Builders of small machine axes (feeders, pick-and-place heads, labellers) need a 100 W servo motor that bolts to the common 40 mm mounting and runs from their existing 220 V drive. It must start without hunting for its position, and survive splashes and continuous shifts. We expect to sell 60,000 a year.

The machine offers a metal plate, at least 200 x 200 x 6 mm, with a through bore for a 30 h7 pilot, 2.5 mm high. M4 threads lie at the corners on a 46 mm circle, and at least two opposite ones must be used. The coupling takes a shaft of 8 h6, 25 mm long from the mounting face, with a 3 x 3 x 16 key and an M3 end thread. The drive's cables end about 200 mm away in latching connectors of 4.2 mm pitch, 2 x 2 for power and 3 x 3 for feedback. The drive does the stopping.

The maker machines, winds and assembles motors. It buys from foundries, forges, moulders, press shops, extruders, sinterers, board makers and catalogue suppliers.

| Target | Value |
|---|---|
| Torque | 0.32 N m continuous, 0.96 N m peak |
| Speed | 3000 rpm rated, 5000 rpm top |
| Drive current | 0.9 A continuous, 3 A peak |
| Feedback | 17 bits a turn; pole position at power-up; 5 V, 100 mA |
| Rotor inertia | at most 0.04 kg cm² |
| Shaft load | 78.4 N across, anywhere on the output end; 39.2 N along |
| Square of flange and body | 40 mm |
| Length behind mounting face | at most 115 mm |
| Cable exits above the square | at most 15 mm |
| Mass | at most 0.6 kg |
| Surroundings | 0 to 40 °C; IP65 except lead connectors |
| Winding | within class B, 130 °C |
| Pull on either lead | 50 N |
| Factory cost | under 45 dollars |

## Design

**What the load asks**

At 3000 rpm, 0.32 N m is 0.32 x 314 = 100 W. The side load is worst at the shaft's tip. With the bearings' middles 3.7 and 72.6 mm behind the mounting face, the front one carries 78.4 x (28.7 + 68.9) / 68.9 = 111 N and the rear one 33 N. The hard limits are the 40 mm square and the inertia. They call for a slim, fairly long rotor.

**Sharing four corners**

The corners must hold the mounting screws and whatever clamps the motor together. With four mounting screws, all four corners would be cut away, and the wall left at each is too thin for a clamping screw. I use two mounting screws on one diagonal and two M2.5 tie screws on the other. The relieved corners run the full length, so a key reaches the M4 heads from behind. From hole centre to the relief's root is 3.75 mm, enough for a 7 mm head. The wall there is 1.25 mm.

That wall settles the housing. A die-cast tube 61.6 mm long with 1° of draft would change by 1.1 mm in radius from end to end, nearly the whole wall. An extrusion in 6063-T6 has a constant section, and only its bores and ends need turning. The two shields and the encoder cover are short and full of detail, so they are die-cast in A380. At 60,000 a year the cost aim rules out milling them from solid; only their fits, grooves, faces and holes are machined.

**Nine slots, eight poles**

Twelve slots with eight poles would balance the magnetic pull, but they cog 24 times a turn and leave less room between coils for the winding needle. Nine and eight cog 72 times, in 5° steps. Turning the rear half of the rotor by 2.5° cancels most of that. The price is a rotating side pull, estimated at 43 N at rated torque.

The stator has 100 sheets of 0.35 mm, a 19.4 mm bore and 3 mm teeth. Each tooth takes 106 turns of 0.26 mm wire. At 0.3 mm over the enamel they fill 106 x 0.3² = 9.5 mm², and a 1.2 mm lane stays free between coils.

The magnets are 2 mm thick at the crown, on a 14.4 mm core, under 0.15 mm of glass tape. The rotor is 18.7 mm across and the running gap 0.35 mm. Rated torque then asks for 0.32 / (2π x 0.0095² x 0.035) = 16 kPa of shear in the gap, usual for a closed motor with such magnets. A solid steel cylinder of 18 x 35 mm has 0.028 kg cm²; with plates and shaft the rotor comes to about 0.03. At 5000 rpm a 1.2 g magnet pulls outward with only 0.0012 x 0.0081 x 524² = 2.7 N.

I estimate 0.39 N m/A cold and 0.36 hot. At 5000 rpm the voltage between phases is 0.39 x 524 / √3 = 118 V, or 167 V at its crest; 0.9 A in the hot winding adds 28 V, against about 310 V from rectified mains.

**Getting 30 W out**

A phase has about 9.3 ohms cold and 12.6 hot, so copper loss is 3 x 0.9² x 12.6 = 31 W. The wire carries 17 A/mm², too much for coils that stand in air. The stator is therefore potted in epoxy, which also fills the insulation gaps.

The stack is ground to 36.04 mm and shrunk into a 36 H7 bore, 0.005 to 0.05 mm tight. A tighter fit would strain the thin corners. Aluminium outgrows steel by 36 x 11e-6 x 70 = 0.028 mm over a 70 °C rise, so the loosest pairs would let go. Epoxy bonds the stack as well, and a spring pin clocks it.

**Holding the shaft**

The front bearing, 8 x 19 x 6, locates the shaft. Its outer ring is clamped between a shoulder and a steel retainer. Its inner ring is pressed on against the shaft's collar and kept there by a snap ring. The 39.2 N thrust goes into the shoulder one way, and into three M2 screws the other way, at 13 N each.

The rear bearing, 6 x 17 x 6, floats against a wave washer of about 15 N. The turning side pull would make its outer ring creep, so a greased O-ring grips it.

The shaft is C45. Its weakest section is the 7.6 mm snap-ring groove: 78.4 x 25.7 / 43 = 47 MPa in bending, or about 140 with the groove's notch effect, against some 250 that C45 endures.

**Reading 17 bits without a second pair of bearings**

A self-contained encoder with two 5 mm bearings and a 10 mm coupling would add 20 mm to the body and break the 115 mm limit. It also costs more. So the glass disk sits on the motor's own shaft, 0.5 mm from the sensor. Its 512 lines, each divided by 256, give 131,072 steps. Separate tracks give the pole position at power-up.

The sensor's base and the LED holder are moulded in PPS-GF40, which keeps its size when hot. The disk's hub slides on the shaft and is locked at a gauge's height. The disk is then centred while it turns, and glued.

**Keeping water out**

Three O-rings of 1 mm cord seal the spigots, squeezed by about a fifth. A lip seal runs on the shaft. The tie screws lie outside the O-rings; the retainer's screws pass inside, so they get sealing washers.

Under each PBT cap, one nitrile moulding is both gasket and cable grommet. The flat top ends 11.2 mm from the middle, where the rounded edge of the relief at one upper corner begins. The caps are at most 23 mm wide, so their rims overhang that edge by 0.3 mm at most, while the gaskets, 21 mm wide, lie wholly on the flat.

**Leads**

The phases end in a keyed plug that enters the housing through a slot, and the earth core is screwed to bare metal. Its core has the most slack, so it goes taut last. A crimped ferrule with a square flange bears on each cap and keeps pull off the connections. The feedback connector gets a clamp shell of two identical PA6 halves, from one mould. Uncoiled, each lead spans over 280 mm, enough for the drive's cables 200 mm away.

**Order of building**

1. Bond and grind the stack, wind, solder the connection board and pot. Shrink the stator into the housing.
2. Build the rotor. Screw bearing and retainer into the open front shield, press that on the shaft and fit the snap ring. The ring has no lugs, so it passes the seal's seat.
3. Guide the rotor in, add the rear shield and tighten the tie screws. Press in the oil seal.
4. Build and set the encoder. Latch its plug in the open, then fit the cover. It stands on the rear shield's ears, 0.15 mm clear of the housing, so it can come off for service without loosening the motor.
5. Connect the leads, close the caps and test. Then laser the rating text into the housing's paint.

**Check against the brief**

| Target | Verdict |
|---|---|
| Continuous torque | to be tested, but likely missed: 0.32 / 0.36 = 0.89 A hot, against 0.9, leaves 0.004 N m for seal, bearings and iron loss; the stack must grow |
| Peak torque | to be tested; 0.96 / 0.36 = 2.7 A, and about 3 A as the iron saturates, with no margin until the stack is longer |
| 3000 and 5000 rpm | voltage suffices at 0.9 A; running to be tested |
| Feedback | resolution met, 131,072 steps; pole position by its own tracks; supply current to be tested |
| Inertia | met, about 0.03 of 0.04 kg cm² |
| Shaft load | shaft holds; at 164 N, with side pull, thrust and washer, the front bearing lasts (2240 / 164)³ million turns, 14,000 hours at 3000 rpm; the buyer must name the life he needs; bearing life to be tested |
| Mounting, shaft | met: pilot 30 h7 x 2.5, 46 mm circle; 8 h6 x 25, key 3 x 3 x 16, M3 |
| Square | 40 mm in the metal, but paint comes on top, so the metal must shrink by two coats; the 1 mm pad under the encoder cap counts as cable exit; the rating text is lasered into the housing's paint, which takes a marking step, because two labels of 0.1 mm would miss the square by 0.2 mm |
| Length | met, 100.6 of 115 mm |
| Cable exits | met, 13 of 15 mm |
| Mass | met, about 0.5 of 0.6 kg: steel 0.2, aluminium 0.2, the rest 0.1 |
| IP65, 0 to 40 °C | to be tested |
| Class B | to be tested; estimate 110 °C |
| Lead pull | to be tested |
| Cost | not costed, quotes needed before release; served by cast shields, an extruded housing, no encoder bearings and one shell mould |

Weak spots still open:
- The side pull of nine slots and eight poles loads both bearings.
- One read head gives 17 bits of resolution, not of accuracy; the buyer is to be asked what his axes need.
- The encoder's main board may reach 95 °C, so its chips must be 125 °C grades, and its JST GH connector, usually rated to 85 °C, must be replaced.
- The encoder lead's ferrule is 7.2 mm square in a 7.5 mm arch. Only its two upper corners bear on plastic, so its pull test matters most; if they bend, the flange must be thicker.

design.py (build123d, millimetres) builds the pieces and their assembly, and ends with product, the parts list, where each made piece names the folder of its shop programs. Its other words: bodies: what moves as one, the first standing still; joins: how the copies of a body hold; joints: a tree, each at 0 in the pose drawn; flexible: thin and springy; cables: drawn only; order: each copy with the way it comes from, and how far; show: about six seconds of the product at work; stands: false if it is held, hung or bolted down; mounted: what a wall, door or bench holds; part_of: the larger machine; in_place: wound, tied or threaded where it sits; carries: the load of its use; yearly: how many are made in a year; spec: the ratings, loads, sizes and flows of such a product; drives: what moves each axis; tolerances: datums, sizes and fits that matter, by piece. Part 1 of 3:

FILE: design.py
"""100 W AC servo motor with a 40 mm flange: nine slots, eight poles, 17-bit optical encoder, oil seal, no brake.

The shaft lies along x and the mounting face at x = 0. Pieces on the shaft's axis are built with z toward the
shaft's tip and y toward the cable caps.
"""
import functools
import math

from build123d import *


# ---- Body
FRAME = 40
AXIS_HEIGHT = FRAME / 2
BODY_LENGTH = 100.6
FLANGE = 5
COVER_LENGTH = 34
SEAM = COVER_LENGTH - BODY_LENGTH  # x of the joint between housing and cover
HOUSING_LENGTH = -SEAM - FLANGE
CORNER_R = 4
RELIEF, RELIEF_R, RELIEF_EDGE_R = 8, 5.5, 0.8  # two corners give way to the mounting screws
RELIEF_SIDES = [(-1, 1), (1, -1)]
TIE_AT = FRAME / 2 - CORNER_R
TIE_PLACES = [(TIE_AT, TIE_AT), (-TIE_AT, -TIE_AT)]
TIE_RECESS, FRONT_RECESS_DEPTH, REAR_RECESS_DEPTH, RECESS_DRAFT = 7, 3, 4.6, 3
TIE_LENGTH, TIE_THREAD = 70, 12  # tie and cover screws are tightened to 0.6 N m
LEAD_IN = 0.3
M2, M2_CLEAR = 2, 2.2
M25, M25_CLEAR = 2.5, 2.9
PITCH = {2: 0.4, 2.5: 0.45, 3: 0.5}
COVER_SCREW, CAP_SCREW, EARTH_SCREW, RETAINER_SCREW, SHELL_SCREW = 22, 12, 4, 10, 8  # lengths
HUB_SCREW, BASE_SCREW, ENCODER_SCREW = 2, 6, 16  # lengths
FRONT_ORING, REAR_ORING, COVER_ORING = 34.3, 33.8, 32.3  # bores
ORING_CORD, GROOVE_WIDTH, GROOVE_DEPTH = 1, 1.4, 0.8
SPIGOT_PLAY = 0.01  # with h6 on the spigot and H7 in the bore, the fit is H7/g6

# ---- Front shield: 40 mm servo flange, pilot 30 h7, holes for M4 on a 46 circle
PILOT_D, PILOT_HEIGHT = 30, 2.5
MOUNT_CIRCLE, MOUNT_HOLE_D, MOUNT_ANGLES = 46, 4.5, (135, 315)
FLANGE_DRAFT, FLANGE_CHAMFER = 1.5, 0.4
SEAL_BOSS_D, SEAL_BOSS_TOP = 18, 4.5
SEAL_D, SEAL_WIDTH, SEAL_STOP_D = 14, 4, 11.5
SEAL_LIP, SEAL_GRIP = 0.2, 0.1
SEAL_FLOOR = SEAL_BOSS_TOP - SEAL_WIDTH
SHOULDER_D, SHOULDER_RELIEF = 16, -0.3  # the shoulder touches only the bearing's outer ring
FRONT_SPIGOT_END, FRONT_GROOVE = -8.5, -6
RETAINER_ROOM_D, RETAINER_GAP = 31, 0.2  # the narrowest bearing still stands proud
RETAINER_CIRCLE, RETAINER_ANGLES = 24, (90, 210, 330)
RETAINER_HEAD_D, RETAINER_HEAD_SEAT = 4.3, 0.5
SEAL_WASHER = (4, 2.1, 0.3)  # captive under each retainer screw: outside, bore, thickness
FRONT_POCKET_R, FRONT_POCKET_WIDTH, FRONT_POCKET_ARC, FRONT_POCKET_FLOOR = 13.2, 3.4, 68, -2.5
FRONT_POCKET_DRAFT, CAST_R = 4.5, 0.8
RETAINER_D, RETAINER_BORE, RETAINER_THICK = 30.6, 16.4, 2  # its screws are tightened to 0.15 N m

# ---- Bearings, bore x outside x width: 698 located, 606 floating
FRONT_BEARING, FRONT_BEARING_AT = (8, 19, 6), -0.7
REAR_BEARING, REAR_BEARING_AT = (6, 17, 6), SEAM - 3
BEARING_FIT = 0.004  # the middle of k5
FRONT_BEARING_BACK = FRONT_BEARING_AT - FRONT_BEARING[2]
WAVE_D, WAVE_BORE, WAVE_THICK, WAVE_GAP, WAVE_FREE = 16.6, 12, 0.15, 0.9, 1.7  # the gap stays between 0.7 and 1.3
BEARING_ORING = REAR_BEARING[1]  # bore; greased, it keeps the floating ring from creeping under the magnets' turning side pull
CLIP_GROOVE_D, CLIP_GROOVE_WIDTH = 7.6, 0.9  # groove DIN 471 for an 8 mm shaft
CLIP_D, CLIP_THICK, CLIP_GAP = 10, 0.8, 1  # the ring has no lugs, so that it passes the oil seal's seat

# ---- Stator
SLOTS, PHASES, STATOR_TURN = 9, 3, 90
SLOT_PITCH = 360 / SLOTS
STATOR_D, STATOR_BORE = 36, 19.4
SHRINK = 0.04  # a light interference, which the housing's thin walls under the reliefs bear; the stack is bonded as well
STACK_D = STATOR_D + SHRINK  # ground after bonding, on a mandrel in the bore
LAMINATION, LAMINATIONS = 0.35, 100
STACK = LAMINATION * LAMINATIONS
STACK_FRONT = -14.4  # leaves 1.5 between the coils and the retainer
STACK_BACK = STACK_FRONT - STACK
TOOTH, SHOE_BACK, TOOTH_ROOT, ROOT_FLAT = 3, 10.7, 15.8, 4.4
SLOT_MOUTH, SHOE_TIP, SLOT_R = 1.6, 10.3, 0.4
STATOR_PIN_AT, STATOR_PIN, STATOR_PIN_TIP = -47.5, (2, 1.2, 4), 17.4  # a spring pin in the housing clocks the stack: outside, bore, length
STATOR_NOTCH, STATOR_NOTCH_FLOOR = 2.2, 17.2
LINER, LINER_PROUD, LINER_LIP = 0.2, 1.3, 1.3
INSULATOR_BASE, INSULATOR_HEIGHT, INSULATOR_DRAFT = 1.5, 4.4, 0.5  # the wire passes 1.5 from the tooth's edge, and resin fills that way
INSULATOR_INSIDE, INSULATOR_OUTSIDE, INSULATOR_WING = 9.8, 17, (0.4, 0.6)
PEG_D, PEG_HEIGHT, PEG_AT = 1, 0.8, 16.4
INSULATOR_GATE = 7  # degrees off the tooth's middle, so that what is left of the gate passes the stator pin
# 9.3 ohms a phase; 0.39 N m/A cold and 0.36 hot; the peak torque takes 2.7 A cold and 3 A hot.
# On its mounting plate in air of 40 C the winding reaches 110 C, within class B
TURNS, WIRE, COATED_WIRE = 106, 0.26, 0.3
NEEDLE_LANE = 1.2  # stays free between two coils, for the winder's needle of 0.9
COIL_START, COIL_END, COIL_BUILD = 10.9, 15.5, 2.7  # along the tooth, and the thickest lay; the turns take 9.5 of its 10.8 mm2
TAIL, TAIL_HOLE, LINK_R = (14.4, 2), 0.6, 14.5
POTTING_COVER = 0.2  # resin over the front insulators
FLUTE_WIDTH, FLUTE_FLOOR = 2.4, 16.8  # ribs of the potting mould bear on the insulators, and are notched for what is left of their gates
RING_D, RING_BORE, RING_THICK, RING_NOTCH = 34.4, 19.6, 0.8, 1.4
RING_FRONT = STACK_BACK - INSULATOR_HEIGHT
RING_BACK = RING_FRONT - RING_THICK
# The socket on the connection board faces the housing's slot; its plug stands out of the slot, where fingers hold it
PHASE_SOCKET = dict(wide=11.4, deep=5.2, high=2.6, plug=(11, 8, 2.4))
PHASE_MOUTH, PHASE_PITCH, PHASE_PIN_Z, PHASE_PIN, PHASE_HOLE = (-2, 15.3), 4, 10.9, 0.5, 0.8

# ---- Housing
EXTRUDED_BORE, REAR_BORE, TIE_WAY_D = 35, 35.5, 3
LEAD_SLOT_AT = (RING_BACK - PHASE_SOCKET["high"] / 2, PHASE_MOUTH[0])
LEAD_SLOT_LENGTH, LEAD_SLOT_WIDTH, LEAD_SLOT_R = 12, 3, 1.1  # 1.6 of gasket lies behind it
EARTH_AT, EARTH_LAND_D, LUG_TURN = (-55, 6.4), 5.6, -25  # the land is kept free of paint
LOCK_WASHER = (5.1, 2.6, 0.6)  # DIN 127, pressed flat: outside, bore, thickness
LUG_D, LUG_THICK, LUG_LENGTH, BARREL_D, BARREL_LENGTH = 4.6, 0.4, 7, 2.2, 3.6

# ---- Rotor
POLES, ROW_SKEW = 8, 2.5
CORE_D, CORE_SEAT_D, PRESS = 14.4, 9, 0.02  # a straight knurl under the stack carries the torque, and is drawn plain
MAGNET_CROWN, MAGNET_EDGE, MAGNET_ARC, MAGNET_LENGTH = 2, 1, 40, 17.4
CORE_RIB, CORE_RIB_HEIGHT = 0.55, 0.3  # ribs on the core hold the magnets at their pitch
WRAP = 0.15
BALANCE_D, BALANCE_THICK, BALANCE_HOLE_D, BALANCE_CIRCLE = 18, 1.5, 1.6, 13.6

# ---- Shaft: 8 h6, keyway DIN 6885 3 x 3
SHAFT_D, SHAFT_OUT, SHAFT_CHAMFER = 8, 25, 0.5
KEY, KEYWAY, KEY_LENGTH, KEYWAY_DEPTH, KEY_ANGLE = 3, 2.98, 16, 1.8, -10
END_THREAD, END_THREAD_DEPTH, END_HOLE_DEPTH = 3, 8, 10
COLLAR_D, NECK_D, NECK_AT = 10.5, 8, STACK_BACK - BALANCE_THICK - 1
FRONT_JOURNAL, REAR_JOURNAL = (bore + BEARING_FIT for bore, _, _ in (FRONT_BEARING, REAR_BEARING))
COLLAR_BACK = STACK_FRONT + BALANCE_THICK
STUB_D, STUB_AT, STUB_LENGTH = 5, -79, 8.2
STUB_FLAT, STUB_FLAT_LENGTH, CENTRE_D = 0.3, 3.6, 2
SHAFT_END = STUB_AT - STUB_LENGTH

# ---- Rear shield, z = 0 at the seam
REAR_SPIGOT_LENGTH, REAR_GROOVE = 5, 3
DRUM_D, DRUM_DRAFT = 35.2, 1.4
EAR_WIDTH, EAR_LENGTH = 5, 12
COVER_SEAT_D, COVER_GROOVE, DRUM_END = 34, -13.2, -16
WEB_FRONT = REAR_BEARING_AT - SEAM - REAR_BEARING[2] - WAVE_GAP
WEB_BACK = WEB_FRONT - 2.6
BEARING_GROOVE = REAR_BEARING_AT - SEAM - (REAR_BEARING[2] - GROOVE_WIDTH) / 2  # round the middle of the bearing
WEB_HOLE_D, BOSS_D, BOSS_TOP = 8, 21.4, -2
DRUM_BORE, POCKET_DRAFT, RIB = 29.8, 3, 4.6
ENCODER_D, ENCODER_PLAY = 30, 0.15
ENCODER_SCREW_R, ENCODER_SCREW_ANGLES, BASE_SCREW_ANGLES = 12.8, (10, 170), (100, 270)
DOWEL, DOWEL_HOLE_D, DOWEL_HOLE_DEPTH = (9.8, 55), 2, 1.5  # radius and angle of the hole that clocks the encoder's base
ENCODER_THREAD_DEPTH, ENCODER_HOLE_DEPTH = 4.5, 6

# ---- Encoder cover, z = 0 at the seam
COVER_DRAFT, SEAM_CHAMFER, COVER_EDGE_R = 0.8, 0.3, 0.8
SEAM_GAP = 0.15  # the cover stands on the shield's ears, not on the housing, so its screws leave the tie screws' clamp alone
COVER_MOUTH_D, COVER_ROOM_D, COVER_FLOOR, CORE_DRAFT = 36, 33.5, 2, 1.8
SEAT_START, SEAT_END = -13, -16.6
EAR_ROOM, EAR_STOCK, WELL_D, WELL_DEPTH = 5.8, 0.4, 3.5, 8
PAD_FRONT, PAD_WIDTH, PAD_HEIGHT = -80, 22.8, 1
ENCODER_LEAD_AT, ENCODER_LEAD_HOLE_D = -93, 9  # the board plug passes through it

# ---- Encoder
BASE_FRONT = SEAM + WEB_BACK
BASE_THICK, BASE_BORE, GATE_FLAT, GATE_ANGLE, JOINT_ROOM = 2, 9.4, 14, 135, 2
DOWEL_D, DOWEL_LENGTH = 1.85, 1.2
BASE_KEY, BASE_KEY_ANGLE = (1.1, 2, 1.5), 55  # clocks the LED holder: thickness, width, height
DETECTOR_FRONT = BASE_FRONT - BASE_THICK
DETECTOR_THICK, DETECTOR_RADII, DETECTOR_ANGLES = 0.8, (4.7, 13.5), (196, 344)
DETECTOR_PEGS, DETECTOR_PEG_D = [(7.4, 212), (7.4, 328)], 1.5
HEAD_ROOM, HEAD_ROOM_HEIGHT = 4.6, 2  # round the heads of the base's screws
SENSOR_SIZE, SENSOR_HEIGHT = 4, 0.9  # it may lie 0.2 off its track
TRACK_R, TRACK_ANGLE = 8, 270  # where the light crosses the disk
DISK_D, DISK_BORE, DISK_THICK, DISK_GAP = 20, 9, 1, 0.5
DISK_FRONT = DETECTOR_FRONT - DETECTOR_THICK - SENSOR_HEIGHT - DISK_GAP
# The hub slides 1 either way on the shaft, and is locked at a gauge's height above the sensor
HUB_D, HUB_NECK, HUB_FLANGE_D, HUB_FLANGE, HUB_LENGTH, HUB_SCREW_AT = 8, 2, 11, 1, 7.3, 5.3
HUB_PLAY, DISK_PLAY = 0.01, 0.1  # the disk is centred on the turning shaft, to 0.003, before its glue is cured
HUB_FRONT = DISK_FRONT + HUB_FLANGE + HUB_NECK
HOLDER_HEIGHT, HOLDER_WALL, HOLDER_BOSS_D, HOLDER_DRAFT = 9.5, 1.3, 4.2, 0.7
HOLDER_RIM_R, GUIDE_PLAY = 14.35, 0.1
TAB, TAB_ANGLES = (1.1, 2.5, 4), (145, 200, 340)  # they guide the main board before its sockets meet the pins: thickness, width, height
LED_D, LED_HEIGHT, LED_LENS, LED_RIM_D, LED_RIM, LED_PITCH, LED_HOLE = 4.7, 5.2, 1.2, 5.4, 0.3, 2.54, 0.7  # TO-46 can
LED_SEAT_WIDTH, LED_SEAT_HEIGHT = 7.4, 2.2
MAIN_FRONT = DETECTOR_FRONT - HOLDER_HEIGHT
MAIN_D, MAIN_THICK = 31, 1
MAIN_BACK = MAIN_FRONT - MAIN_THICK
# Five ways take sine and cosine, six take supply, index and the poles' tracks; each row has a ground, and neither mates with the other's socket
HEADER_R, HEADER_ANGLES, HEADER_WAYS, HEADER_PITCH, HEADER_HOLE = 11.8, (316, 224), (5, 6), 1.27, 0.7
HEADER_STRIP, PIN_SIDE, PIN_PROUD = (2.1, 1), 0.4, 0.7
HEADER_SOCKET, PIN_ENTRY = (1.8, 4.4), 2.5  # width and height of a socket under the main board, and how far the pins enter it
BOARD_SOCKET, SOCKET_MOUTH, SOCKET_PITCH = dict(wide=9.5, deep=4.05, high=4.25, plug=(7.5, 2, 4.15)), 13, 1.25  # JST GH, five ways
SOCKET_WALL, SOCKET_BACK, SOCKET_CATCH = 0.5, 1, 0.3

# ---- Cable caps, built about the middle of their foot
CAP_WIDTH, CAP_TOP_WIDTH, CAP_END_LEAN, CAP_R = 23, 20, 1.4, 1
CAP_TOP = FRAME + 13
CAP_SCREW_Y, CAP_RECESS, CAP_RECESS_DEPTH = 8.5, 6.6, 4
CAP_WALL, CAP_SKIRT, CAP_BOSS_D, CAP_DRAFT = 1.8, 0.9, 5, 1
GASKET, GASKET_GAP, GASKET_RIM, GROMMET_WALL, GROMMET_LENGTH, GROMMET_GRIP = 1, 0.8, 2.9, 1, 4, 0.2
GROMMET_SET, SADDLE_WALL = 2, 1.1  # a saddle in the cap squeezes the grommet, and a lip keeps it in
FERRULE_WALL, FERRULE_LENGTH, FERRULE_BITE = 0.6, 2, 0.2  # crimped on the jacket; its square flange bears on the saddle and can't turn
BUSH_WALL, BUSH_DEPTH = 0.9, 4.5  # the encoder's gasket lines the cores' way into the cover
POWER_CAP = dict(at=-47, foot=FRAME, length=26, screws=[(-2.3, -1), (-2.3, 1)], lead=6, outlet=(0, 5), flange=9.4)
ENCODER_CAP = dict(at=-90.5, foot=FRAME + PAD_HEIGHT, length=20, screws=[(5.4, -1), (-5.4, 1)], lead=5.5, outlet=(4.8, 5.2), flange=7.2)

# ---- Plugs of the 4.2 mm crimp series, mating along z
PLUG_PITCH, TOWER, TOWER_LENGTH, CONTACT_D, CONTACT_LENGTH = 4.2, 3.7, 10, 2, 15
TOWER_KEY, TOWER_LIP = 1, 0.8  # every other tower has two cut corners, so that a plug fits one way only
POWER_PLUG_SIDE, POWER_PLUG_BODY = 9.8, 10.5
ENCODER_PLUG_SIDE, ENCODER_PLUG_BODY = 14, 14.5
PLUG_EAR, PLUG_EAR_THICK, PLUG_EAR_WIDTH = 0.9, 1.2, 7
POWER_PLUG_PLACE = Location((66, 35, 60.5), (2, 60, 92))
SHELL_PLACE = Location((-60.5, 32, 103), (5, 0, -28))
SHELL_WIDTH, SHELL_LENGTH, SHELL_HIGH, SHELL_LOW = 18.5, 19, 8.7, 5.7
SHELL_SLOPE, SHELL_WALL, SHELL_DRAFT = (5.7, 11.4), 1.5, 3
SHELL_GRIP, SHELL_NOTCH, SHELL_PLAY = 3, (11.5, 1.6), 0.15  # the plug sits so deep in the shell
SHELL_BITE = 0.6  # the saddle is so much narrower than the jacket, which runs right through it
SHELL_RIBS, SHELL_RIB, SHELL_RIB_HEIGHT = (13, 15, 17), 1.2, 0.3  # ribs round the saddle take a pull, and one along it a twist
SHELL_SCREW_X, SHELL_SCREW_AT, SHELL_SEAT, SHELL_HEAD_D, SHELL_NUT_AF = 5.7, 15, 3, 4.3, 4.2
SLEEVE_PLACE, SLEEVE_LENGTH = Plane((21, 25.5, 55), z_dir=(14, 0, -0.2)).location, 14
CORE_WIRE, SIGNAL_WIRE = 1.8, 0.8
LANCE = 0.3  # how far a contact's lances stand out


def polar(radius, angle):
    return radius * math.cos(math.radians(angle)), radius * math.sin(math.radians(angle))


def turned(point, angle):
    x, y = point
    c, s = polar(1, angle)
    return x * c - y * s, x * s + y * c


def lean(depth, angle):
    return depth * math.tan(math.radians(angle))


def half_section(*points):
    """The section of a round piece, as (radius, z), to be revolved about Z."""
    with BuildSketch(Plane.XZ) as section:
        Polygon(*points, align=None)
    return section.sketch


def oring_groove(radius, z, inside=False):
    """Corners of an O-ring's groove in a spigot, or inside a bore, from z downward."""
    floor = radius + GROOVE_DEPTH if inside else radius - GROOVE_DEPTH
    return [(radius, z), (floor, z), (floor, z - GROOVE_WIDTH), (radius, z - GROOVE_WIDTH)]


def body_outline():
    """The square of the body, with two round and two relieved corners."""
    with BuildSketch() as outline:
        RectangleRounded(FRAME, FRAME, CORNER_R)
        with Locations(*[(sx * FRAME / 2, sy * FRAME / 2) for sx, sy in RELIEF_SIDES]):
            RectangleRounded(2 * RELIEF, 2 * RELIEF, RELIEF_R, mode=Mode.SUBTRACT)
        lips = [v for v in outline.vertices() if v.X * v.Y < 0 and max(abs(v.X), abs(v.Y)) > FRAME / 2 - 0.01]
        fillet(lips, RELIEF_EDGE_R)
    return outline.sketch


def tie_recesses(z):
    """The corners that are cut back for the heads of tie and cover screws."""
    with BuildSketch(Plane.XY.offset(z)) as corners:
        with Locations(*[(math.copysign(FRAME / 2, x), math.copysign(FRAME / 2, y)) for x, y in TIE_PLACES]):
            RectangleRounded(2 * TIE_RECESS, 2 * TIE_RECESS, TIE_RECESS - CORNER_R)
    return corners.sketch


def ears(width, z=0):
    """A bar with round ends from one tie screw to the other."""
    with BuildSketch(Plane.XY.offset(z)) as bar:
        SlotCenterToCenter(math.dist(*TIE_PLACES), width, rotation=45)
    return bar.sketch


FRONT_SPIGOT_R, REAR_SPIGOT_R, COVER_SPIGOT_R = ((bore - SPIGOT_PLAY) / 2 for bore in (STATOR_D, REAR_BORE, COVER_SEAT_D))
MOUNT_PLACES = [polar(MOUNT_CIRCLE / 2, a) for a in MOUNT_ANGLES]
RETAINER_PLACES = [polar(RETAINER_CIRCLE / 2, a) for a in RETAINER_ANGLES]
ENCODER_SCREW_PLACES = [polar(ENCODER_SCREW_R, a) for a in ENCODER_SCREW_ANGLES]
BASE_SCREW_PLACES = [polar(ENCODER_SCREW_R, a) for a in BASE_SCREW_ANGLES]
TOOTH_ANGLES = [STATOR_TURN + k * SLOT_PITCH for k in range(SLOTS)]
PHASE_ANGLES = [STATOR_TURN + (k - 1) * 360 / PHASES for k in range(PHASES)]  # the middle teeth of U, V and W
TAILS = [turned((TAIL[0], side * TAIL[1]), side * SLOT_PITCH) for side in (-1, 1)]  # start and end of a phase
TAIL_PLACES = [turned(tail, a) for a in PHASE_ANGLES for tail in TAILS]
PHASE_PLACES = [(PHASE_MOUTH[0] + (1 - k) * PHASE_PITCH, PHASE_PIN_Z) for k in range(PHASES)]
TRACK_PLACE = polar(TRACK_R, TRACK_ANGLE)
LED_LEADS = [(TRACK_PLACE[0] + side * LED_PITCH / 2, TRACK_PLACE[1]) for side in (-1, 1)]
HEADER_ROWS = [[turned((HEADER_R, (k - (ways - 1) / 2) * HEADER_PITCH), a) for k in range(ways)] for a, ways in zip(HEADER_ANGLES, HEADER_WAYS)]
HEADER_PLACES = [at for row in HEADER_ROWS for at in row]
PEG_PLACES = [polar(*peg) for peg in DETECTOR_PEGS]


def cap_screws(cap):
    """Where a cap's screws stand, as x and y of the product."""
    return [(cap["at"] + x, side * CAP_SCREW_Y) for x, side in cap["screws"]]


def behind(points):
    """Places on the motor's axes as a piece sees them whose z points to the rear."""
    return [(-x, y) for x, y in points]


def spokes(radius, angles, rear=False):
    """Places on a circle, each with its x pointing outward; rear is for a piece whose z points to the rear."""
    return [Location(polar(radius, a), a) for a in (180 - a if rear else a for a in angles)]


# ---------------------------------------------------------------- Shields, housing and cover

def front_pockets(extra=0):
    """The three cored pockets between the retainer's screws."""
    mouth = FRONT_BEARING_BACK + RETAINER_GAP - extra
    with BuildPart() as pockets:
        with BuildSketch(Plane.XY.offset(mouth)):
            for angle in RETAINER_ANGLES:
                with BuildLine(mode=Mode.PRIVATE):
                    arc = CenterArc((0, 0), FRONT_POCKET_R, angle + 60 - FRONT_POCKET_ARC / 2, FRONT_POCKET_ARC)
                SlotArc(arc, FRONT_POCKET_WIDTH + 2 * lean(extra, FRONT_POCKET_DRAFT))
        extrude(amount=FRONT_POCKET_FLOOR - mouth, dir=(0, 0, 1), taper=FRONT_POCKET_DRAFT)
        fillet(pockets.edges().group_by(Axis.Z)[-1], CAST_R)
    return pockets.part


def make_front_shield():
    spigot, seat, pilot = FRONT_SPIGOT_R, FRONT_BEARING[1] / 2, PILOT_D / 2
    inner_face = FRONT_BEARING_BACK + RETAINER_GAP
    with BuildPart() as shield:
        with BuildSketch(Plane.XY.offset(-FLANGE)):
            RectangleRounded(FRAME, FRAME, CORNER_R)
        extrude(amount=FLANGE, taper=FLANGE_DRAFT)
        chamfer(shield.edges().group_by(Axis.Z)[-1], FLANGE_CHAMFER)
        extrude(tie_recesses(-FRONT_RECESS_DEPTH), amount=FLANGE, taper=-RECESS_DRAFT, mode=Mode.SUBTRACT)
        # Seal boss and pilot ahead of the flange, spigot behind it
        revolve(half_section(
            (0, SEAL_BOSS_TOP), (SEAL_BOSS_D / 2 - LEAD_IN, SEAL_BOSS_TOP), (SEAL_BOSS_D / 2, SEAL_BOSS_TOP - LEAD_IN),
            (SEAL_BOSS_D / 2, PILOT_HEIGHT), (pilot - LEAD_IN, PILOT_HEIGHT), (pilot, PILOT_HEIGHT - LEAD_IN), (pilot, -FLANGE),
            (spigot, -FLANGE), *oring_groove(spigot, FRONT_GROOVE), (spigot, FRONT_SPIGOT_END + LEAD_IN),
            (spigot - LEAD_IN, FRONT_SPIGOT_END), (0, FRONT_SPIGOT_END)), Axis.Z)
        # Seats of seal and bearing, room for the retainer
        revolve(half_section(
            (0, SEAL_BOSS_TOP), (SEAL_D / 2 + LEAD_IN, SEAL_BOSS_TOP), (SEAL_D / 2, SEAL_BOSS_TOP - LEAD_IN), (SEAL_D / 2, SEAL_FLOOR),
            (SEAL_STOP_D / 2, SEAL_FLOOR), (SEAL_STOP_D / 2, SHOULDER_RELIEF), (SHOULDER_D / 2, SHOULDER_RELIEF),
            (SHOULDER_D / 2, FRONT_BEARING_AT), (seat, FRONT_BEARING_AT), (seat, inner_face + LEAD_IN), (seat + LEAD_IN, inner_face),
            (RETAINER_ROOM_D / 2, inner_face), (RETAINER_ROOM_D / 2, FRONT_SPIGOT_END), (0, FRONT_SPIGOT_END)), Axis.Z, mode=Mode.SUBTRACT)
        add(front_pockets(), mode=Mode.SUBTRACT)
        with Locations(*MOUNT_PLACES):
            Hole(MOUNT_HOLE_D / 2)
        with Locations(*TIE_PLACES):
            Hole(M25_CLEAR / 2)
        with Locations(*[(x, y, PILOT_HEIGHT) for x, y in RETAINER_PLACES]):
            CounterBoreHole(M2_CLEAR / 2, RETAINER_HEAD_D / 2, PILOT_HEIGHT - RETAINER_HEAD_SEAT)
    return shield.part


def top_holes(places, diameter, front, top):
    """Circles on the top face of a piece on the axis whose front lies at x = front."""
    with BuildSketch(Plane((0, top, 0), x_dir=(0, 0, 1), z_dir=(0, 1, 0))) as holes:
        with Locations(*[(x - front, y) for x, y in places]):
            Circle(diameter / 2)
    return holes.sketch


def make_housing():
    """z = 0 at the front face."""
    shoulder, front, rear = STACK_BACK + FLANGE, STATOR_D / 2, REAR_BORE / 2
    with BuildPart() as housing:
        extrude(body_outline(), amount=-HOUSING_LENGTH)
        with Locations(*TIE_PLACES):
            Hole(TIE_WAY_D / 2)
        revolve(half_section(
            (0, 0), (front + LEAD_IN, 0), (front, -2 * LEAD_IN), (front, shoulder), (rear, shoulder),
            (rear, 2 * LEAD_IN - HOUSING_LENGTH), (rear + LEAD_IN, -HOUSING_LENGTH), (0, -HOUSING_LENGTH)), Axis.Z, mode=Mode.SUBTRACT)
        # Tapped holes of cap and earth lug, the stator pin's hole, and the way for the winding's plug; thread lock seals the cap screws' holes
        extrude(top_holes(cap_screws(POWER_CAP) + [EARTH_AT], M25, -FLANGE, FRAME / 2), amount=-RELIEF, mode=Mode.SUBTRACT)
        extrude(top_holes([(STATOR_PIN_AT, 0)], STATOR_PIN[0], -FLANGE, FRAME / 2), amount=-RELIEF, mode=Mode.SUBTRACT)
        with BuildSketch(Plane((LEAD_SLOT_AT[1], FRAME / 2, LEAD_SLOT_AT[0] + FLANGE), x_dir=(1, 0, 0), z_dir=(0, 1, 0))):
            RectangleRounded(LEAD_SLOT_LENGTH, LEAD_SLOT_WIDTH, LEAD_SLOT_R)
        extrude(amount=-RELIEF, mode=Mode.SUBTRACT)
    return housing.part


def rear_pocket(extra=0):
    """The cored room round the bearing's boss, less the four ribs that take the encoder's screws."""
    mouth, depth = REAR_SPIGOT_LENGTH + extra, BOSS_TOP - WEB_FRONT
    with BuildPart() as pocket:
        revolve(half_section(
            (0, mouth), (DRUM_BORE / 2 + lean(extra, POCKET_DRAFT), mouth),
            (DRUM_BORE / 2 - lean(REAR_SPIGOT_LENGTH - WEB_FRONT, POCKET_DRAFT), WEB_FRONT),
            (BOSS_D / 2 + lean(depth, POCKET_DRAFT), WEB_FRONT), (BOSS_D / 2, BOSS_TOP), (0, BOSS_TOP)), Axis.Z)
        with BuildSketch(Plane.XY.offset(BOSS_TOP)):
            with Locations(*spokes(ENCODER_SCREW_R, ENCODER_SCREW_ANGLES + BASE_SCREW_ANGLES)):
                Rectangle(2 * RIB, RIB)
        extrude(amount=-depth, taper=-POCKET_DRAFT, mode=Mode.SUBTRACT)
        fillet(pocket.edges().group_by(Axis.Z)[0], CAST_R)
    return pocket.part


def blind_thread(diameter, thread_depth, hole_depth):
    """What tap and drill take out, from z = 0 downward."""
    core = (diameter - PITCH[diameter]) / 2
    with BuildPart() as hole:
        revolve(half_section((0, 0), (diameter / 2, 0), (diameter / 2, -thread_depth), (core, -thread_depth), (core, -hole_depth),
                             (0, -hole_depth - lean(core, 31))), Axis.Z)
    return hole.part


def make_rear_shield():
    """A drum with a spigot into the housing and one into the cover; its ears take tie and cover screws."""
    front, rear, seat = REAR_SPIGOT_R, COVER_SPIGOT_R, REAR_BEARING[1] / 2
    screw_hole = blind_thread(M2, ENCODER_THREAD_DEPTH, ENCODER_HOLE_DEPTH)
    with BuildPart() as shield:
        revolve(half_section(
            (0, REAR_SPIGOT_LENGTH), (front - LEAD_IN, REAR_SPIGOT_LENGTH), (front, REAR_SPIGOT_LENGTH - LEAD_IN),
            *oring_groove(front, REAR_GROOVE), (front, 0), (DRUM_D / 2, 0), (DRUM_D / 2 - lean(EAR_LENGTH, DRUM_DRAFT), -EAR_LENGTH),
            (rear, -EAR_LENGTH), *oring_groove(rear, COVER_GROOVE), (rear, DRUM_END + LEAD_IN), (rear - LEAD_IN, DRUM_END), (0, DRUM_END)), Axis.Z)
        extrude(-ears(EAR_WIDTH).face(), amount=EAR_LENGTH, taper=DRUM_DRAFT)
        add(rear_pocket(), mode=Mode.SUBTRACT)
        # Bearing seat with its O-ring's groove, way for the shaft, register of the encoder
        revolve(half_section(
            (0, BOSS_TOP), (seat + LEAD_IN, BOSS_TOP), (seat, BOSS_TOP - LEAD_IN), *oring_groove(seat, BEARING_GROOVE, inside=True),
            (seat, WEB_FRONT), (WEB_HOLE_D / 2, WEB_FRONT),
            (WEB_HOLE_D / 2, WEB_BACK), (ENCODER_D / 2, WEB_BACK), (ENCODER_D / 2, DRUM_END + LEAD_IN),
            (ENCODER_D / 2 + LEAD_IN, DRUM_END), (0, DRUM_END)), Axis.Z, mode=Mode.SUBTRACT)
        with Locations(*TIE_PLACES):
            Hole(M25 / 2)
        with Locations(*[Location((x, y, WEB_BACK), (180, 0, 0)) for x, y in ENCODER_SCREW_PLACES + BASE_SCREW_PLACES]):
            add(screw_hole, mode=Mode.SUBTRACT)
        with Locations(Location((*polar(*DOWEL), WEB_BACK), (180, 0, 0))):
            Hole(DOWEL_HOLE_D / 2, DOWEL_HOLE_DEPTH)
    return shield.part


def cover_blend():
    """A block, a hair wider than the cover, whose rear edge is blended."""
    with BuildPart() as block:
        with BuildSketch():
            RectangleRounded(FRAME + 0.02, FRAME + 0.02, CORNER_R)
        extrude(amount=-COVER_LENGTH, taper=COVER_DRAFT)
        fillet(block.edges().group_by(Axis.Z)[0], COVER_EDGE_R)
    return block.part


def cover_outside(seam=True):
    """The cover's skin: drafted, faced and chamfered at the seam, blended at the rear, with the pad of the encoder cap."""
    with BuildPart() as skin:
        extrude(-body_outline().face(), amount=COVER_LENGTH, taper=COVER_DRAFT)
        if seam:
            split(bisect_by=Plane.XY.offset(-SEAM_GAP), keep=Keep.BOTTOM)
            chamfer(skin.edges().group_by(Axis.Z)[-1], SEAM_CHAMFER)
        add(cover_blend(), mode=Mode.INTERSECT)
        with Locations((0, FRAME / 2 + PAD_HEIGHT, PAD_FRONT - SEAM)):
            Box(PAD_WIDTH, 3 * PAD_HEIGHT, BODY_LENGTH + PAD_FRONT, align=(Align.CENTER, Align.MAX, Align.MAX))
        extrude(tie_recesses(REAR_RECESS_DEPTH - COVER_LENGTH), amount=-REAR_RECESS_DEPTH, taper=-RECESS_DRAFT, mode=Mode.SUBTRACT)
    return skin.part


def cover_room(extra=0):
    """The cored room for shield, ears and encoder; a cone leads the O-ring in."""
    floor, mouth, room, ear = COVER_FLOOR - COVER_LENGTH, COVER_MOUTH_D / 2, COVER_ROOM_D / 2, EAR_LENGTH - EAR_STOCK
    with BuildPart() as hollow:
        revolve(half_section(
            (0, extra), (mouth + lean(extra, CORE_DRAFT), extra), (mouth - lean(EAR_LENGTH, CORE_DRAFT), -EAR_LENGTH), (room, SEAT_START),
            (room - lean(SEAT_START - floor - 1, CORE_DRAFT), floor + 1), (room - 1.6, floor), (0, floor)), Axis.Z)
        extrude(-ears(EAR_ROOM + 2 * lean(extra, CORE_DRAFT), extra).face(), amount=extra + ear, taper=CORE_DRAFT)
        # Cored leads for the cover screws' holes
        with Locations(*[(x, y, -ear) for x, y in TIE_PLACES]):
            Cone(WELL_D / 2 - lean(WELL_DEPTH, CORE_DRAFT), WELL_D / 2, WELL_DEPTH, align=(Align.CENTER, Align.CENTER, Align.MAX))
    return hollow.part


def make_encoder_cover():
    top = FRAME / 2 + PAD_HEIGHT
    with BuildPart() as cover:
        add(cover_outside())
        add(cover_room(), mode=Mode.SUBTRACT)
        Hole(COVER_SEAT_D / 2, -SEAT_END)
        extrude(ears(EAR_WIDTH), amount=-EAR_LENGTH, mode=Mode.SUBTRACT)  # the seats of the ears
        with Locations(*TIE_PLACES):
            Hole(M25_CLEAR / 2)
        extrude(top_holes(cap_screws(ENCODER_CAP), M25, SEAM, top), amount=-RELIEF - PAD_HEIGHT, mode=Mode.SUBTRACT)
        extrude(top_holes([(ENCODER_LEAD_AT, 0)], ENCODER_LEAD_HOLE_D, SEAM, top), amount=-RELIEF, mode=Mode.SUBTRACT)
    return cover.part


def make_bearing_retainer():
    with BuildPart() as plate:
        with BuildSketch():
            Circle(RETAINER_D / 2)
            Circle(RETAINER_BORE / 2, mode=Mode.SUBTRACT)
        extrude(amount=RETAINER_THICK)
        with Locations(*RETAINER_PLACES):
            Hole(M2 / 2)
    return plate.part


# ---------------------------------------------------------------- Stator

def slot_corners():
    """Corners of the slot that lies about the x axis, from inside the bore round to it again."""
    flank = [turned(p, -SLOT_PITCH / 2) for p in [(SHOE_BACK, TOOTH / 2), (TOOTH_ROOT, TOOTH / 2), (TOOTH_ROOT, ROOT_FLAT)]]
    half = [(STATOR_BORE / 2 - 1, -SLOT_MOUTH / 2), (SHOE_TIP, -SLOT_MOUTH / 2), *flank]
    return half + [(x, -y) for x, y in reversed(half)]


def stator_section():
    with BuildSketch() as slot:
        Polygon(*slot_corners(), align=None)
        fillet([v for v in slot.vertices() if v.X > SHOE_TIP + 0.01], SLOT_R)
    with BuildSketch() as section:
        Circle(STACK_D / 2)
        Circle(STATOR_BORE / 2, mode=Mode.SUBTRACT)
        with PolarLocations(0, SLOTS, SLOT_PITCH / 2):
            add(slot.sketch, mode=Mode.SUBTRACT)
        with Locations((STATOR_NOTCH_FLOOR, 0)):
            Rectangle(STATOR_NOTCH, STATOR_NOTCH, align=(Align.MIN, Align.CENTER), mode=Mode.SUBTRACT)
    return section.sketch


def make_stator_lamination():
    section = stator_section()
    with BuildPart() as lamination:
        extrude(section, amount=LAMINATION)
    return lamination.part


def liner_corners():
    """The fold lines of a liner's outer face, which lies on the slot's walls."""
    corners = [Vector(p) for p in slot_corners()[1:-1]]
    for end, near in ((0, 1), (-1, -2)):
        corners[end] = corners[near] + (corners[end] - corners[near]).normalized() * LINER_LIP
    return corners


@functools.cache
def make_slot_liner():
    with BuildPart() as liner:
        with BuildSketch():
            with BuildLine():
                FilletPolyline(*liner_corners(), radius=SLOT_R)
                offset(amount=LINER, side=Side.LEFT)
            make_face()
        extrude(amount=STACK + 2 * LINER_PROUD, dir=(0, 0, 1))
    return liner.part


@functools.cache
def make_tooth_insulator():
    """One end of a coil former: it lies on the tooth, between the ends of two liners."""
    half, (back, wing) = TOOTH / 2, INSULATOR_WING
    shoe = [(INSULATOR_INSIDE, half + wing), (SHOE_BACK - back, half + wing), (SHOE_BACK, half)]
    with BuildPart() as insulator:
        with BuildSketch():
            Polygon(*[(x, -y) for x, y in shoe], *reversed(shoe), align=None)
        with BuildSketch():
            with Locations((TOOTH_ROOT, 0)):
                Rectangle(FRAME, 2 * ROOT_FLAT, align=(Align.MIN, Align.CENTER))
            Circle(INSULATOR_OUTSIDE, mode=Mode.INTERSECT)
        extrude(amount=INSULATOR_HEIGHT, taper=INSULATOR_DRAFT)
        with Locations((SHOE_BACK - LINER, 0, 0)):
            Box(TOOTH_ROOT - SHOE_BACK + 2 * LINER, TOOTH, INSULATOR_BASE, align=(Align.MIN, Align.CENTER, Align.MIN))
        with Locations((PEG_AT, 0, INSULATOR_HEIGHT)):
            Cylinder(PEG_D / 2, PEG_HEIGHT, align=(Align.CENTER, Align.CENTER, Align.MIN))
    return insulator.part


def coil_lay():
    """Along the tooth, and how thick the wire lies there: up to the needle's lane, and nine layers at most."""
    along, across = polar(1, SLOT_PITCH / 2)
    taken = TOOTH / 2 + LINER + NEEDLE_LANE / 2 / along
    return [(COIL_START, COIL_START * across / along - taken), ((COIL_BUILD + taken) * along / across, COIL_BUILD), (COIL_END, COIL_BUILD)]


@functools.cache
def make_coil():
    """The room that the wire of one phase fills: three neighbouring teeth, wound in one run, the middle one the other way round."""
    wide, long = TOOTH + 2 * LINER, STACK + 2 * INSULATOR_BASE
    with BuildPart() as tooth:
        for x, build in coil_lay():
            with BuildSketch(Plane.YZ.offset(x)):
                RectangleRounded(wide + 2 * build, long + 2 * build, build + LINER)
        loft(ruled=True)
        with BuildSketch(Plane.YZ):
            RectangleRounded(wide, long, LINER)
        extrude(amount=STATOR_D / 2, mode=Mode.SUBTRACT)
    with BuildPart() as phase:
        with Locations(*spokes(0, (-SLOT_PITCH, 0, SLOT_PITCH))):
            add(tooth.part)
        # The wire crosses from coil to coil, and its two ends go to the connection board
        with Locations(*[place * Pos(0, 0, -long / 2 - 1) * Rot(90, 0, 0) for place in spokes(LINK_R, (-SLOT_PITCH / 2, SLOT_PITCH / 2))]):
            Cylinder(COATED_WIRE / 2, 3 * NEEDLE_LANE)
        with BuildSketch(Plane.XY.offset(-long / 2 - 1)):
            with Locations(*TAILS):
                Circle(COATED_WIRE / 2)
        extrude(amount=INSULATOR_BASE + 0.5 - INSULATOR_HEIGHT - RING_THICK)
    return phase.part


def make_potting():
    """The resin that fills slots and coil ends, cast under vacuum round a mandrel; z = 0 in the middle of the stack."""
    reach, section = STACK / 2 + INSULATOR_HEIGHT, stator_section()
    liner, insulator, phase = make_slot_liner(), make_tooth_insulator(), make_coil()
    ends = (0, 0, STACK / 2), Location((0, 0, -STACK / 2), (180, 0, 0))
    with BuildPart() as resin:
        with BuildSketch(Plane.XY.offset(-reach)):
            Circle(RING_D / 2)
            Circle(STATOR_BORE / 2, mode=Mode.SUBTRACT)
        extrude(amount=2 * reach + POTTING_COVER)
        extrude(section, amount=STACK / 2, both=True, mode=Mode.SUBTRACT)
        with Locations((0, 0, -STACK / 2 - LINER_PROUD)), PolarLocations(0, SLOTS, SLOT_PITCH / 2):
            add(liner, mode=Mode.SUBTRACT)
        with Locations(*ends), PolarLocations(0, SLOTS):
            add(insulator, mode=Mode.SUBTRACT)
        # Each insulator's gate stands free in a flute
        with Locations(*ends), PolarLocations(FLUTE_FLOOR, SLOTS, INSULATOR_GATE):
            Box(FLUTE_WIDTH, FLUTE_WIDTH, INSULATOR_HEIGHT + POTTING_COVER, align=(Align.MIN, Align.CENTER, Align.MIN), mode=Mode.SUBTRACT)
        with PolarLocations(0, PHASES):
            add(phase, mode=Mode.SUBTRACT)
    return resin.part


def make_connection_board():
    """z points to the rear."""
    with BuildPart() as board:
        with BuildSketch():
            Circle(RING_D / 2)
            Circle(RING_BORE / 2, mode=Mode.SUBTRACT)
            with Locations(*spokes(PEG_AT + RING_NOTCH / 2, TOOTH_ANGLES, rear=True)):
                SlotCenterToCenter(RING_NOTCH, RING_NOTCH, mode=Mode.SUBTRACT)
        extrude(amount=RING_THICK)
        with Locations(*behind(TAIL_PLACES)):
            Hole(TAIL_HOLE / 2)
        with Locations(*behind(PHASE_PLACES)):
            Hole(PHASE_HOLE / 2)
    return board.part


# ---------------------------------------------------------------- Rotor

def shaft_outline():
    """Radius and z from the tip to the tail, with z = 0 at the mounting face."""
    front, journal, collar, core, neck, rear, stub = (d / 2 for d in (SHAFT_D, FRONT_JOURNAL, COLLAR_D, CORE_SEAT_D + PRESS, NECK_D, REAR_JOURNAL, STUB_D))
    groove = FRONT_BEARING_AT + CLIP_GROOVE_WIDTH
    return [(front - SHAFT_CHAMFER, SHAFT_OUT), (front, SHAFT_OUT - SHAFT_CHAMFER), (front, groove), (CLIP_GROOVE_D / 2, groove),
            (CLIP_GROOVE_D / 2, FRONT_BEARING_AT), (journal, FRONT_BEARING_AT), (journal, FRONT_BEARING_BACK), (collar, FRONT_BEARING_BACK),
            (collar, COLLAR_BACK), (core, COLLAR_BACK), (core, NECK_AT + SHAFT_CHAMFER), (neck, NECK_AT), (neck, REAR_BEARING_AT),
            (rear, REAR_BEARING_AT), (rear, STUB_AT + LEAD_IN), (rear - LEAD_IN / 2, STUB_AT), (stub, STUB_AT),
            (stub, SHAFT_END + LEAD_IN), (stub - LEAD_IN, SHAFT_END)]


def key_outline(width):
    """Seen along x: square at the shaft's tip, round at the inner end."""
    with BuildSketch(Plane((SHAFT_D / 2 - KEYWAY_DEPTH, 0, SHAFT_OUT), x_dir=(0, 0, -1), z_dir=(1, 0, 0))) as outline:
        Rectangle(KEY_LENGTH - KEY / 2, width, align=(Align.MIN, Align.CENTER))
        with Locations((KEY_LENGTH - KEY / 2, 0)):
            Circle(width / 2)
    return outline.sketch


def make_shaft():
    end_hole = blind_thread(END_THREAD, END_THREAD_DEPTH, END_HOLE_DEPTH)
    with BuildPart() as shaft:
        revolve(half_section((0, SHAFT_OUT), *shaft_outline(), (0, SHAFT_END)), Axis.Z)
        extrude(key_outline(KEYWAY), amount=KEY, mode=Mode.SUBTRACT)
        with Locations((0, 0, SHAFT_OUT)):
            add(end_hole, mode=Mode.SUBTRACT)
        # Centre hole and flat of the stub
        revolve(half_section((0, SHAFT_END), (CENTRE_D / 2, SHAFT_END), (0, SHAFT_END + lean(CENTRE_D / 2, 60))), Axis.Z, mode=Mode.SUBTRACT)
        with Locations((STUB_D / 2 - STUB_FLAT, 0, SHAFT_END)):
            Box(STUB_D, STUB_D, STUB_FLAT_LENGTH, align=(Align.MIN, Align.CENTER, Align.MIN), mode=Mode.SUBTRACT)
    return shaft.part


def make_key():
    with BuildPart() as key:
        extrude(key_outline(KEY), amount=KEY)
    return key.part


def make_ring(outside, bore, height):
    with BuildPart() as ring:
        with BuildSketch():
            Circle(outside / 2)
            Circle(bore / 2, mode=Mode.SUBTRACT)
        extrude(amount=height)
    return ring.part


def make_rotor_lamination():
    with BuildPart() as lamination:
        with BuildSketch():
            Circle(CORE_D / 2)
            with PolarLocations(CORE_D / 2, POLES, 180 / POLES):
                Rectangle(2 * CORE_RIB_HEIGHT, CORE_RIB)
            Circle(CORE_SEAT_D / 2, mode=Mode.SUBTRACT)
        extrude(amount=LAMINATION)
    return lamination.part


def make_balance_plate():
    """Its holes take the balancing putty."""
    with BuildPart() as plate:
        add(make_ring(BALANCE_D, CORE_SEAT_D, BALANCE_THICK))
        with PolarLocations(BALANCE_CIRCLE / 2, POLES):
            Hole(BALANCE_HOLE_D / 2)
    return plate.part


def make_magnet():
    """Crowned, so that the gap widens toward its edges."""
    core, half = CORE_D / 2, MAGNET_ARC / 2
    with BuildPart() as magnet:
        with BuildSketch():
            with BuildLine():
                back = ThreePointArc(polar(core, -half), (core, 0), polar(core, half))
                crown = ThreePointArc(polar(core + MAGNET_EDGE, -half), (core + MAGNET_CROWN, 0), polar(core + MAGNET_EDGE, half))
                Line(back @ 0, crown @ 0)
                Line(back @ 1, crown @ 1)
            make_face()
        extrude(amount=MAGNET_LENGTH, dir=(0, 0, 1))
    return magnet.part


def make_magnet_wrap():
    return make_ring(CORE_D + 2 * (MAGNET_CROWN + WRAP), CORE_D + 2 * MAGNET_CROWN, STACK)


# ---------------------------------------------------------------- Encoder: z points to the rear

def make_encoder_base():
    """Centred by the shield's register and clocked by its dowel, it has two screws of its own."""
    with BuildPart() as base:
        with BuildSketch():
            Circle((ENCODER_D - ENCODER_PLAY) / 2)
            Circle(BASE_BORE / 2, mode=Mode.SUBTRACT)
            with Locations(*spokes(GATE_FLAT, [GATE_ANGLE], rear=True)):  # room for what is left of the gate
                Rectangle(ENCODER_D, ENCODER_D, align=(Align.MIN, Align.CENTER), mode=Mode.SUBTRACT)
            for place, ways in zip(spokes(HEADER_R, HEADER_ANGLES, rear=True), HEADER_WAYS):  # for the headers' solder joints
                with Locations(place):
                    SlotCenterToCenter((ways - 1) * HEADER_PITCH, JOINT_ROOM, rotation=90, mode=Mode.SUBTRACT)
        extrude(amount=BASE_THICK)
        with Locations(*behind(ENCODER_SCREW_PLACES + BASE_SCREW_PLACES)):
            Hole(M2_CLEAR / 2)
        with BuildSketch(Plane.XY.offset(BASE_THICK)):
            with Locations(*behind(PEG_PLACES)):
                Circle((DETECTOR_PEG_D - GUIDE_PLAY) / 2)
        extrude(amount=DETECTOR_THICK)
        with BuildSketch(Plane.XY.offset(BASE_THICK)):
            with Locations(*spokes(HOLDER_RIM_R, [BASE_KEY_ANGLE], rear=True)):
                RectangleRounded(*BASE_KEY[:2], LEAD_IN)
        extrude(amount=BASE_KEY[2], taper=4 * HOLDER_DRAFT)
        with BuildSketch():
            with Locations(*behind([polar(*DOWEL)])):
                Circle(DOWEL_D / 2)
        extrude(amount=-DOWEL_LENGTH)
        chamfer(base.edges().group_by(Axis.Z)[0], LEAD_IN)
    return base.part

def make_detector_board():
    (inner, outer), (first, last) = DETECTOR_RADII, (180 - a for a in DETECTOR_ANGLES)
    with BuildPart() as board:
        with BuildSketch():
            with BuildLine():
                arcs = [CenterArc((0, 0), radius, last, first - last) for radius in (inner, outer)]
                Line(arcs[0] @ 0, arcs[1] @ 0)
                Line(arcs[0] @ 1, arcs[1] @ 1)
            make_face()
            with Locations(*behind(BASE_SCREW_PLACES)):
                Circle(HEAD_ROOM / 2, mode=Mode.SUBTRACT)
        extrude(amount=DETECTOR_THICK, dir=(0, 0, 1))
        with Locations(*behind(PEG_PLACES)):
            Hole(DETECTOR_PEG_D / 2)
        with Locations(*behind(HEADER_PLACES)):
            Hole(HEADER_HOLE / 2)
    return board.part


def make_main_board():
    with BuildPart() as board:
        with BuildSketch():
            Circle(MAIN_D / 2)
            with Locations(*spokes(HOLDER_RIM_R - TAB[0] / 2 - GUIDE_PLAY, TAB_ANGLES, rear=True)):
                RectangleRounded(3 * TAB[0], TAB[1] + GUIDE_PLAY, TAB[0] / 2, align=(Align.MIN, Align.CENTER), mode=Mode.SUBTRACT)
        extrude(amount=MAIN_THICK)
        for places, diameter in ((ENCODER_SCREW_PLACES, M2_CLEAR), (LED_LEADS, LED_HOLE), (HEADER_PLACES, HEADER_HOLE)):
            with Locations(*behind(places)):
                Hole(diameter / 2)
    return board.part


def hub_outline():
    """Radius and z of the hub's outside, from the motor's side."""
    hub, seat, flange, face = HUB_D / 2, (DISK_BORE - DISK_PLAY) / 2, HUB_FLANGE_D / 2, HUB_NECK + HUB_FLANGE
    return [(hub, 0), (hub, HUB_NECK), (flange, HUB_NECK), (flange, face), (seat, face), (seat, HUB_LENGTH - LEAD_IN), (seat - LEAD_IN, HUB_LENGTH)]


def make_disk_hub():
    """Its set screw lies on -x."""
    bore = (STUB_D + HUB_PLAY) / 2
    with BuildPart() as hub:
        revolve(half_section(*hub_outline(), (bore, HUB_LENGTH), (bore, LEAD_IN), (bore + LEAD_IN, 0)), Axis.Z)
        with BuildSketch(Plane.YZ):
            with Locations((0, HUB_SCREW_AT)):
                Circle(M2 / 2)
        extrude(amount=-HUB_D, mode=Mode.SUBTRACT)
    return hub.part


def make_code_disk():
    return make_ring(DISK_D, DISK_BORE, DISK_THICK)


def make_led_holder():
    """A dust ring round the disk, with the LED's seat reaching over the track; z = 0 under the main board."""
    outside = (ENCODER_D - ENCODER_PLAY) / 2 + lean(HOLDER_HEIGHT, HOLDER_DRAFT) - 0.02
    with BuildPart() as holder:
        with BuildSketch():
            Circle(outside)
            Circle(outside - HOLDER_WALL, mode=Mode.SUBTRACT)
            with Locations(*ENCODER_SCREW_PLACES):
                Circle(HOLDER_BOSS_D / 2)
        extrude(amount=HOLDER_HEIGHT, taper=HOLDER_DRAFT)
        with BuildSketch():
            with Locations(TRACK_PLACE):
                Circle(LED_SEAT_WIDTH / 2)
                Rectangle(LED_SEAT_WIDTH, outside, align=(Align.CENTER, Align.MAX))
            Circle(outside - HOLDER_WALL / 2, mode=Mode.INTERSECT)
        extrude(amount=LED_SEAT_HEIGHT, taper=2 * HOLDER_DRAFT)
        with BuildSketch():
            with Locations(*ENCODER_SCREW_PLACES):
                Circle(M2_CLEAR / 2)
            with Locations(TRACK_PLACE):
                Circle((LED_D + GUIDE_PLAY) / 2)
        extrude(amount=HOLDER_HEIGHT, taper=-HOLDER_DRAFT, mode=Mode.SUBTRACT)
        with Locations(TRACK_PLACE):
            Cylinder(LED_RIM_D / 2 + GUIDE_PLAY, 2 * (LED_RIM + GUIDE_PLAY), mode=Mode.SUBTRACT)
        # Notches in the foot for the base's key and screw heads
        with BuildSketch(Plane.XY.offset(HOLDER_HEIGHT - HEAD_ROOM_HEIGHT)):
            with Locations(*spokes(HOLDER_RIM_R, BASE_SCREW_ANGLES)):
                Rectangle(2 * HOLDER_WALL, HEAD_ROOM)
            with Locations(*spokes(HOLDER_RIM_R, [BASE_KEY_ANGLE])):
                Rectangle(2 * HOLDER_WALL, BASE_KEY[1] + GUIDE_PLAY / 2)
        extrude(amount=HEAD_ROOM_HEIGHT, taper=-HOLDER_DRAFT, mode=Mode.SUBTRACT)
        with BuildSketch(Plane.XY.reverse()):
            with Locations(*spokes(HOLDER_RIM_R, [-a for a in TAB_ANGLES])):
                RectangleRounded(*TAB[:2], TAB[0] / 2 - GUIDE_PLAY)
        extrude(amount=TAB[2], taper=2 * HOLDER_DRAFT)
    return holder.part


def make_led():
    can, shoulder = LED_D / 2, LED_HEIGHT - LED_LENS
    with BuildPart() as led:
        with BuildSketch(Plane.XZ):
            with BuildLine():
                side = Polyline((0, LED_HEIGHT), (0, 0), (LED_RIM_D / 2, 0), (LED_RIM_D / 2, LED_RIM), (can, LED_RIM), (can, shoulder), (can - LED_RIM, shoulder))
                TangentArc(side @ 0, side @ 1, tangent=(1, 0))
            make_face()
        revolve(axis=Axis.Z)
        with BuildSketch():
            with GridLocations(LED_PITCH, 1, 2, 1):
                Circle(LED_HOLE / 2 - 0.12)
        extrude(amount=-MAIN_THICK - PIN_PROUD)
    return led.part


def make_photodiode_array():
    with BuildPart() as sensor:
        Box(SENSOR_SIZE, SENSOR_SIZE, SENSOR_HEIGHT, align=(Align.CENTER, Align.CENTER, Align.MIN))
    return sensor.part


def make_pin_header(ways):
    """The strip that carries the pins."""
    with BuildPart() as header:
        with BuildSketch():
            Rectangle(HEADER_STRIP[0], ways * HEADER_PITCH)
            with GridLocations(1, HEADER_PITCH, 1, ways):
                Rectangle(PIN_SIDE, PIN_SIDE, mode=Mode.SUBTRACT)
        extrude(amount=HEADER_STRIP[1])
    return header.part


def make_header_pin():
    with BuildPart() as pin:
        Box(PIN_SIDE, PIN_SIDE, PIN_PROUD + HOLDER_HEIGHT - HEADER_SOCKET[1] + PIN_ENTRY, align=(Align.CENTER, Align.CENTER, Align.MIN))
    return pin.part


def make_header_socket(ways):
    wide, high = HEADER_SOCKET
    with BuildPart() as socket:
        Box(wide, ways * HEADER_PITCH + 0.4, high, align=(Align.CENTER, Align.CENTER, Align.MIN))
        for z, amount, mode in ((0, -MAIN_THICK - PIN_PROUD, Mode.ADD), (high, 1 - high, Mode.SUBTRACT)):
            with BuildSketch(Plane.XY.offset(z)):
                with GridLocations(1, HEADER_PITCH, 1, ways):
                    Rectangle(PIN_SIDE, PIN_SIDE)
            extrude(amount=amount, mode=mode)
    return socket.part


def plug_nose(size):
    """What enters a socket, seen along the wires; the cut corner lets it in one way only."""
    half, low, top = size["plug"][0] / 2 - SOCKET_WALL, SOCKET_WALL, size["high"] - SOCKET_WALL
    with BuildSketch(Plane.XZ) as nose:
        Polygon((-half, low), (half, low), (half, top - SOCKET_WALL), (half - SOCKET_WALL, top), (-half, top), align=None)
    return nose.sketch


def make_socket(size, pins=()):
    """It lies on its board with the mouth at y = 0, facing +y; the plug's catch drops into the window in its roof."""
    wide, deep, high = size["wide"], size["deep"], size["high"]
    with BuildPart() as socket:
        Box(wide, deep, high, align=(Align.CENTER, Align.MAX, Align.MIN))
        extrude(plug_nose(size), amount=deep - SOCKET_BACK, dir=(0, -1, 0), mode=Mode.SUBTRACT)
        with Locations((0, -SOCKET_BACK, high)):
            Box(wide / 3, deep / 3, 2 * SOCKET_WALL, align=(Align.CENTER, Align.MAX, Align.CENTER), mode=Mode.SUBTRACT)
        for at in pins:
            with Locations(at):
                Box(PHASE_PIN, PHASE_PIN, RING_THICK, align=(Align.CENTER, Align.CENTER, Align.MAX))
    return socket.part


def make_socket_plug(size):
    wide, long, thick = size["plug"]
    roof = size["high"] - SOCKET_WALL
    with BuildPart() as plug:
        with BuildSketch(Plane.XZ):
            with Locations((0, size["high"] / 2)):
                RectangleRounded(wide, thick, SOCKET_WALL)
        extrude(amount=-long)
        extrude(plug_nose(size), amount=size["deep"] - SOCKET_BACK, dir=(0, -1, 0))
        with BuildSketch(Plane.YZ):
            Polygon((-SOCKET_BACK, roof), (-SOCKET_BACK, roof + SOCKET_CATCH), (-SOCKET_BACK - size["deep"] / 4, roof), align=None)
        extrude(amount=size["wide"] / 8, both=True)
    return plug.part


def make_winding_socket():
    return make_socket(PHASE_SOCKET, [(PHASE_MOUTH[0] - y, z - PHASE_MOUTH[1]) for y, z in PHASE_PLACES])


# ---------------------------------------------------------------- Caps, seals and plugs

def cap_block(cap, wall=0):
    """The cap's leaning block with its screw recesses, or, with a wall, the room under it."""
    high, length = CAP_TOP - cap["foot"], cap["length"]
    share = (high - wall) / high
    floor = high - CAP_RECESS_DEPTH - wall
    with BuildPart() as block:
        with BuildSketch():
            RectangleRounded(length - 2 * wall, CAP_WIDTH - 2 * wall, CAP_R)
        with BuildSketch(Plane.XY.offset(high - wall)):
            RectangleRounded(length - 2 * (wall + share * CAP_END_LEAN), CAP_WIDTH - 2 * wall - share * (CAP_WIDTH - CAP_TOP_WIDTH), CAP_R)
        loft(ruled=True)
        fillet(block.edges().group_by(Axis.Z)[-1], CAP_R / 2)
        with BuildSketch(Plane.XY.offset(floor)):
            for x, side in cap["screws"]:
                # A recess near an end runs out through the corner
                run_out = math.copysign(CAP_RECESS, x) if abs(x) + CAP_RECESS / 2 > length / 2 - CAP_END_LEAN - CAP_R / 4 else 0
                grown = CAP_RECESS + 1.2 * wall
                with Locations((x + run_out / 2, side * (CAP_SCREW_Y + CAP_RECESS / 2))):
                    RectangleRounded(grown + abs(run_out), grown + CAP_RECESS, grown / 2 - 0.6)
        extrude(amount=high - floor, taper=-2 * CAP_DRAFT, mode=Mode.SUBTRACT)
    return block.part
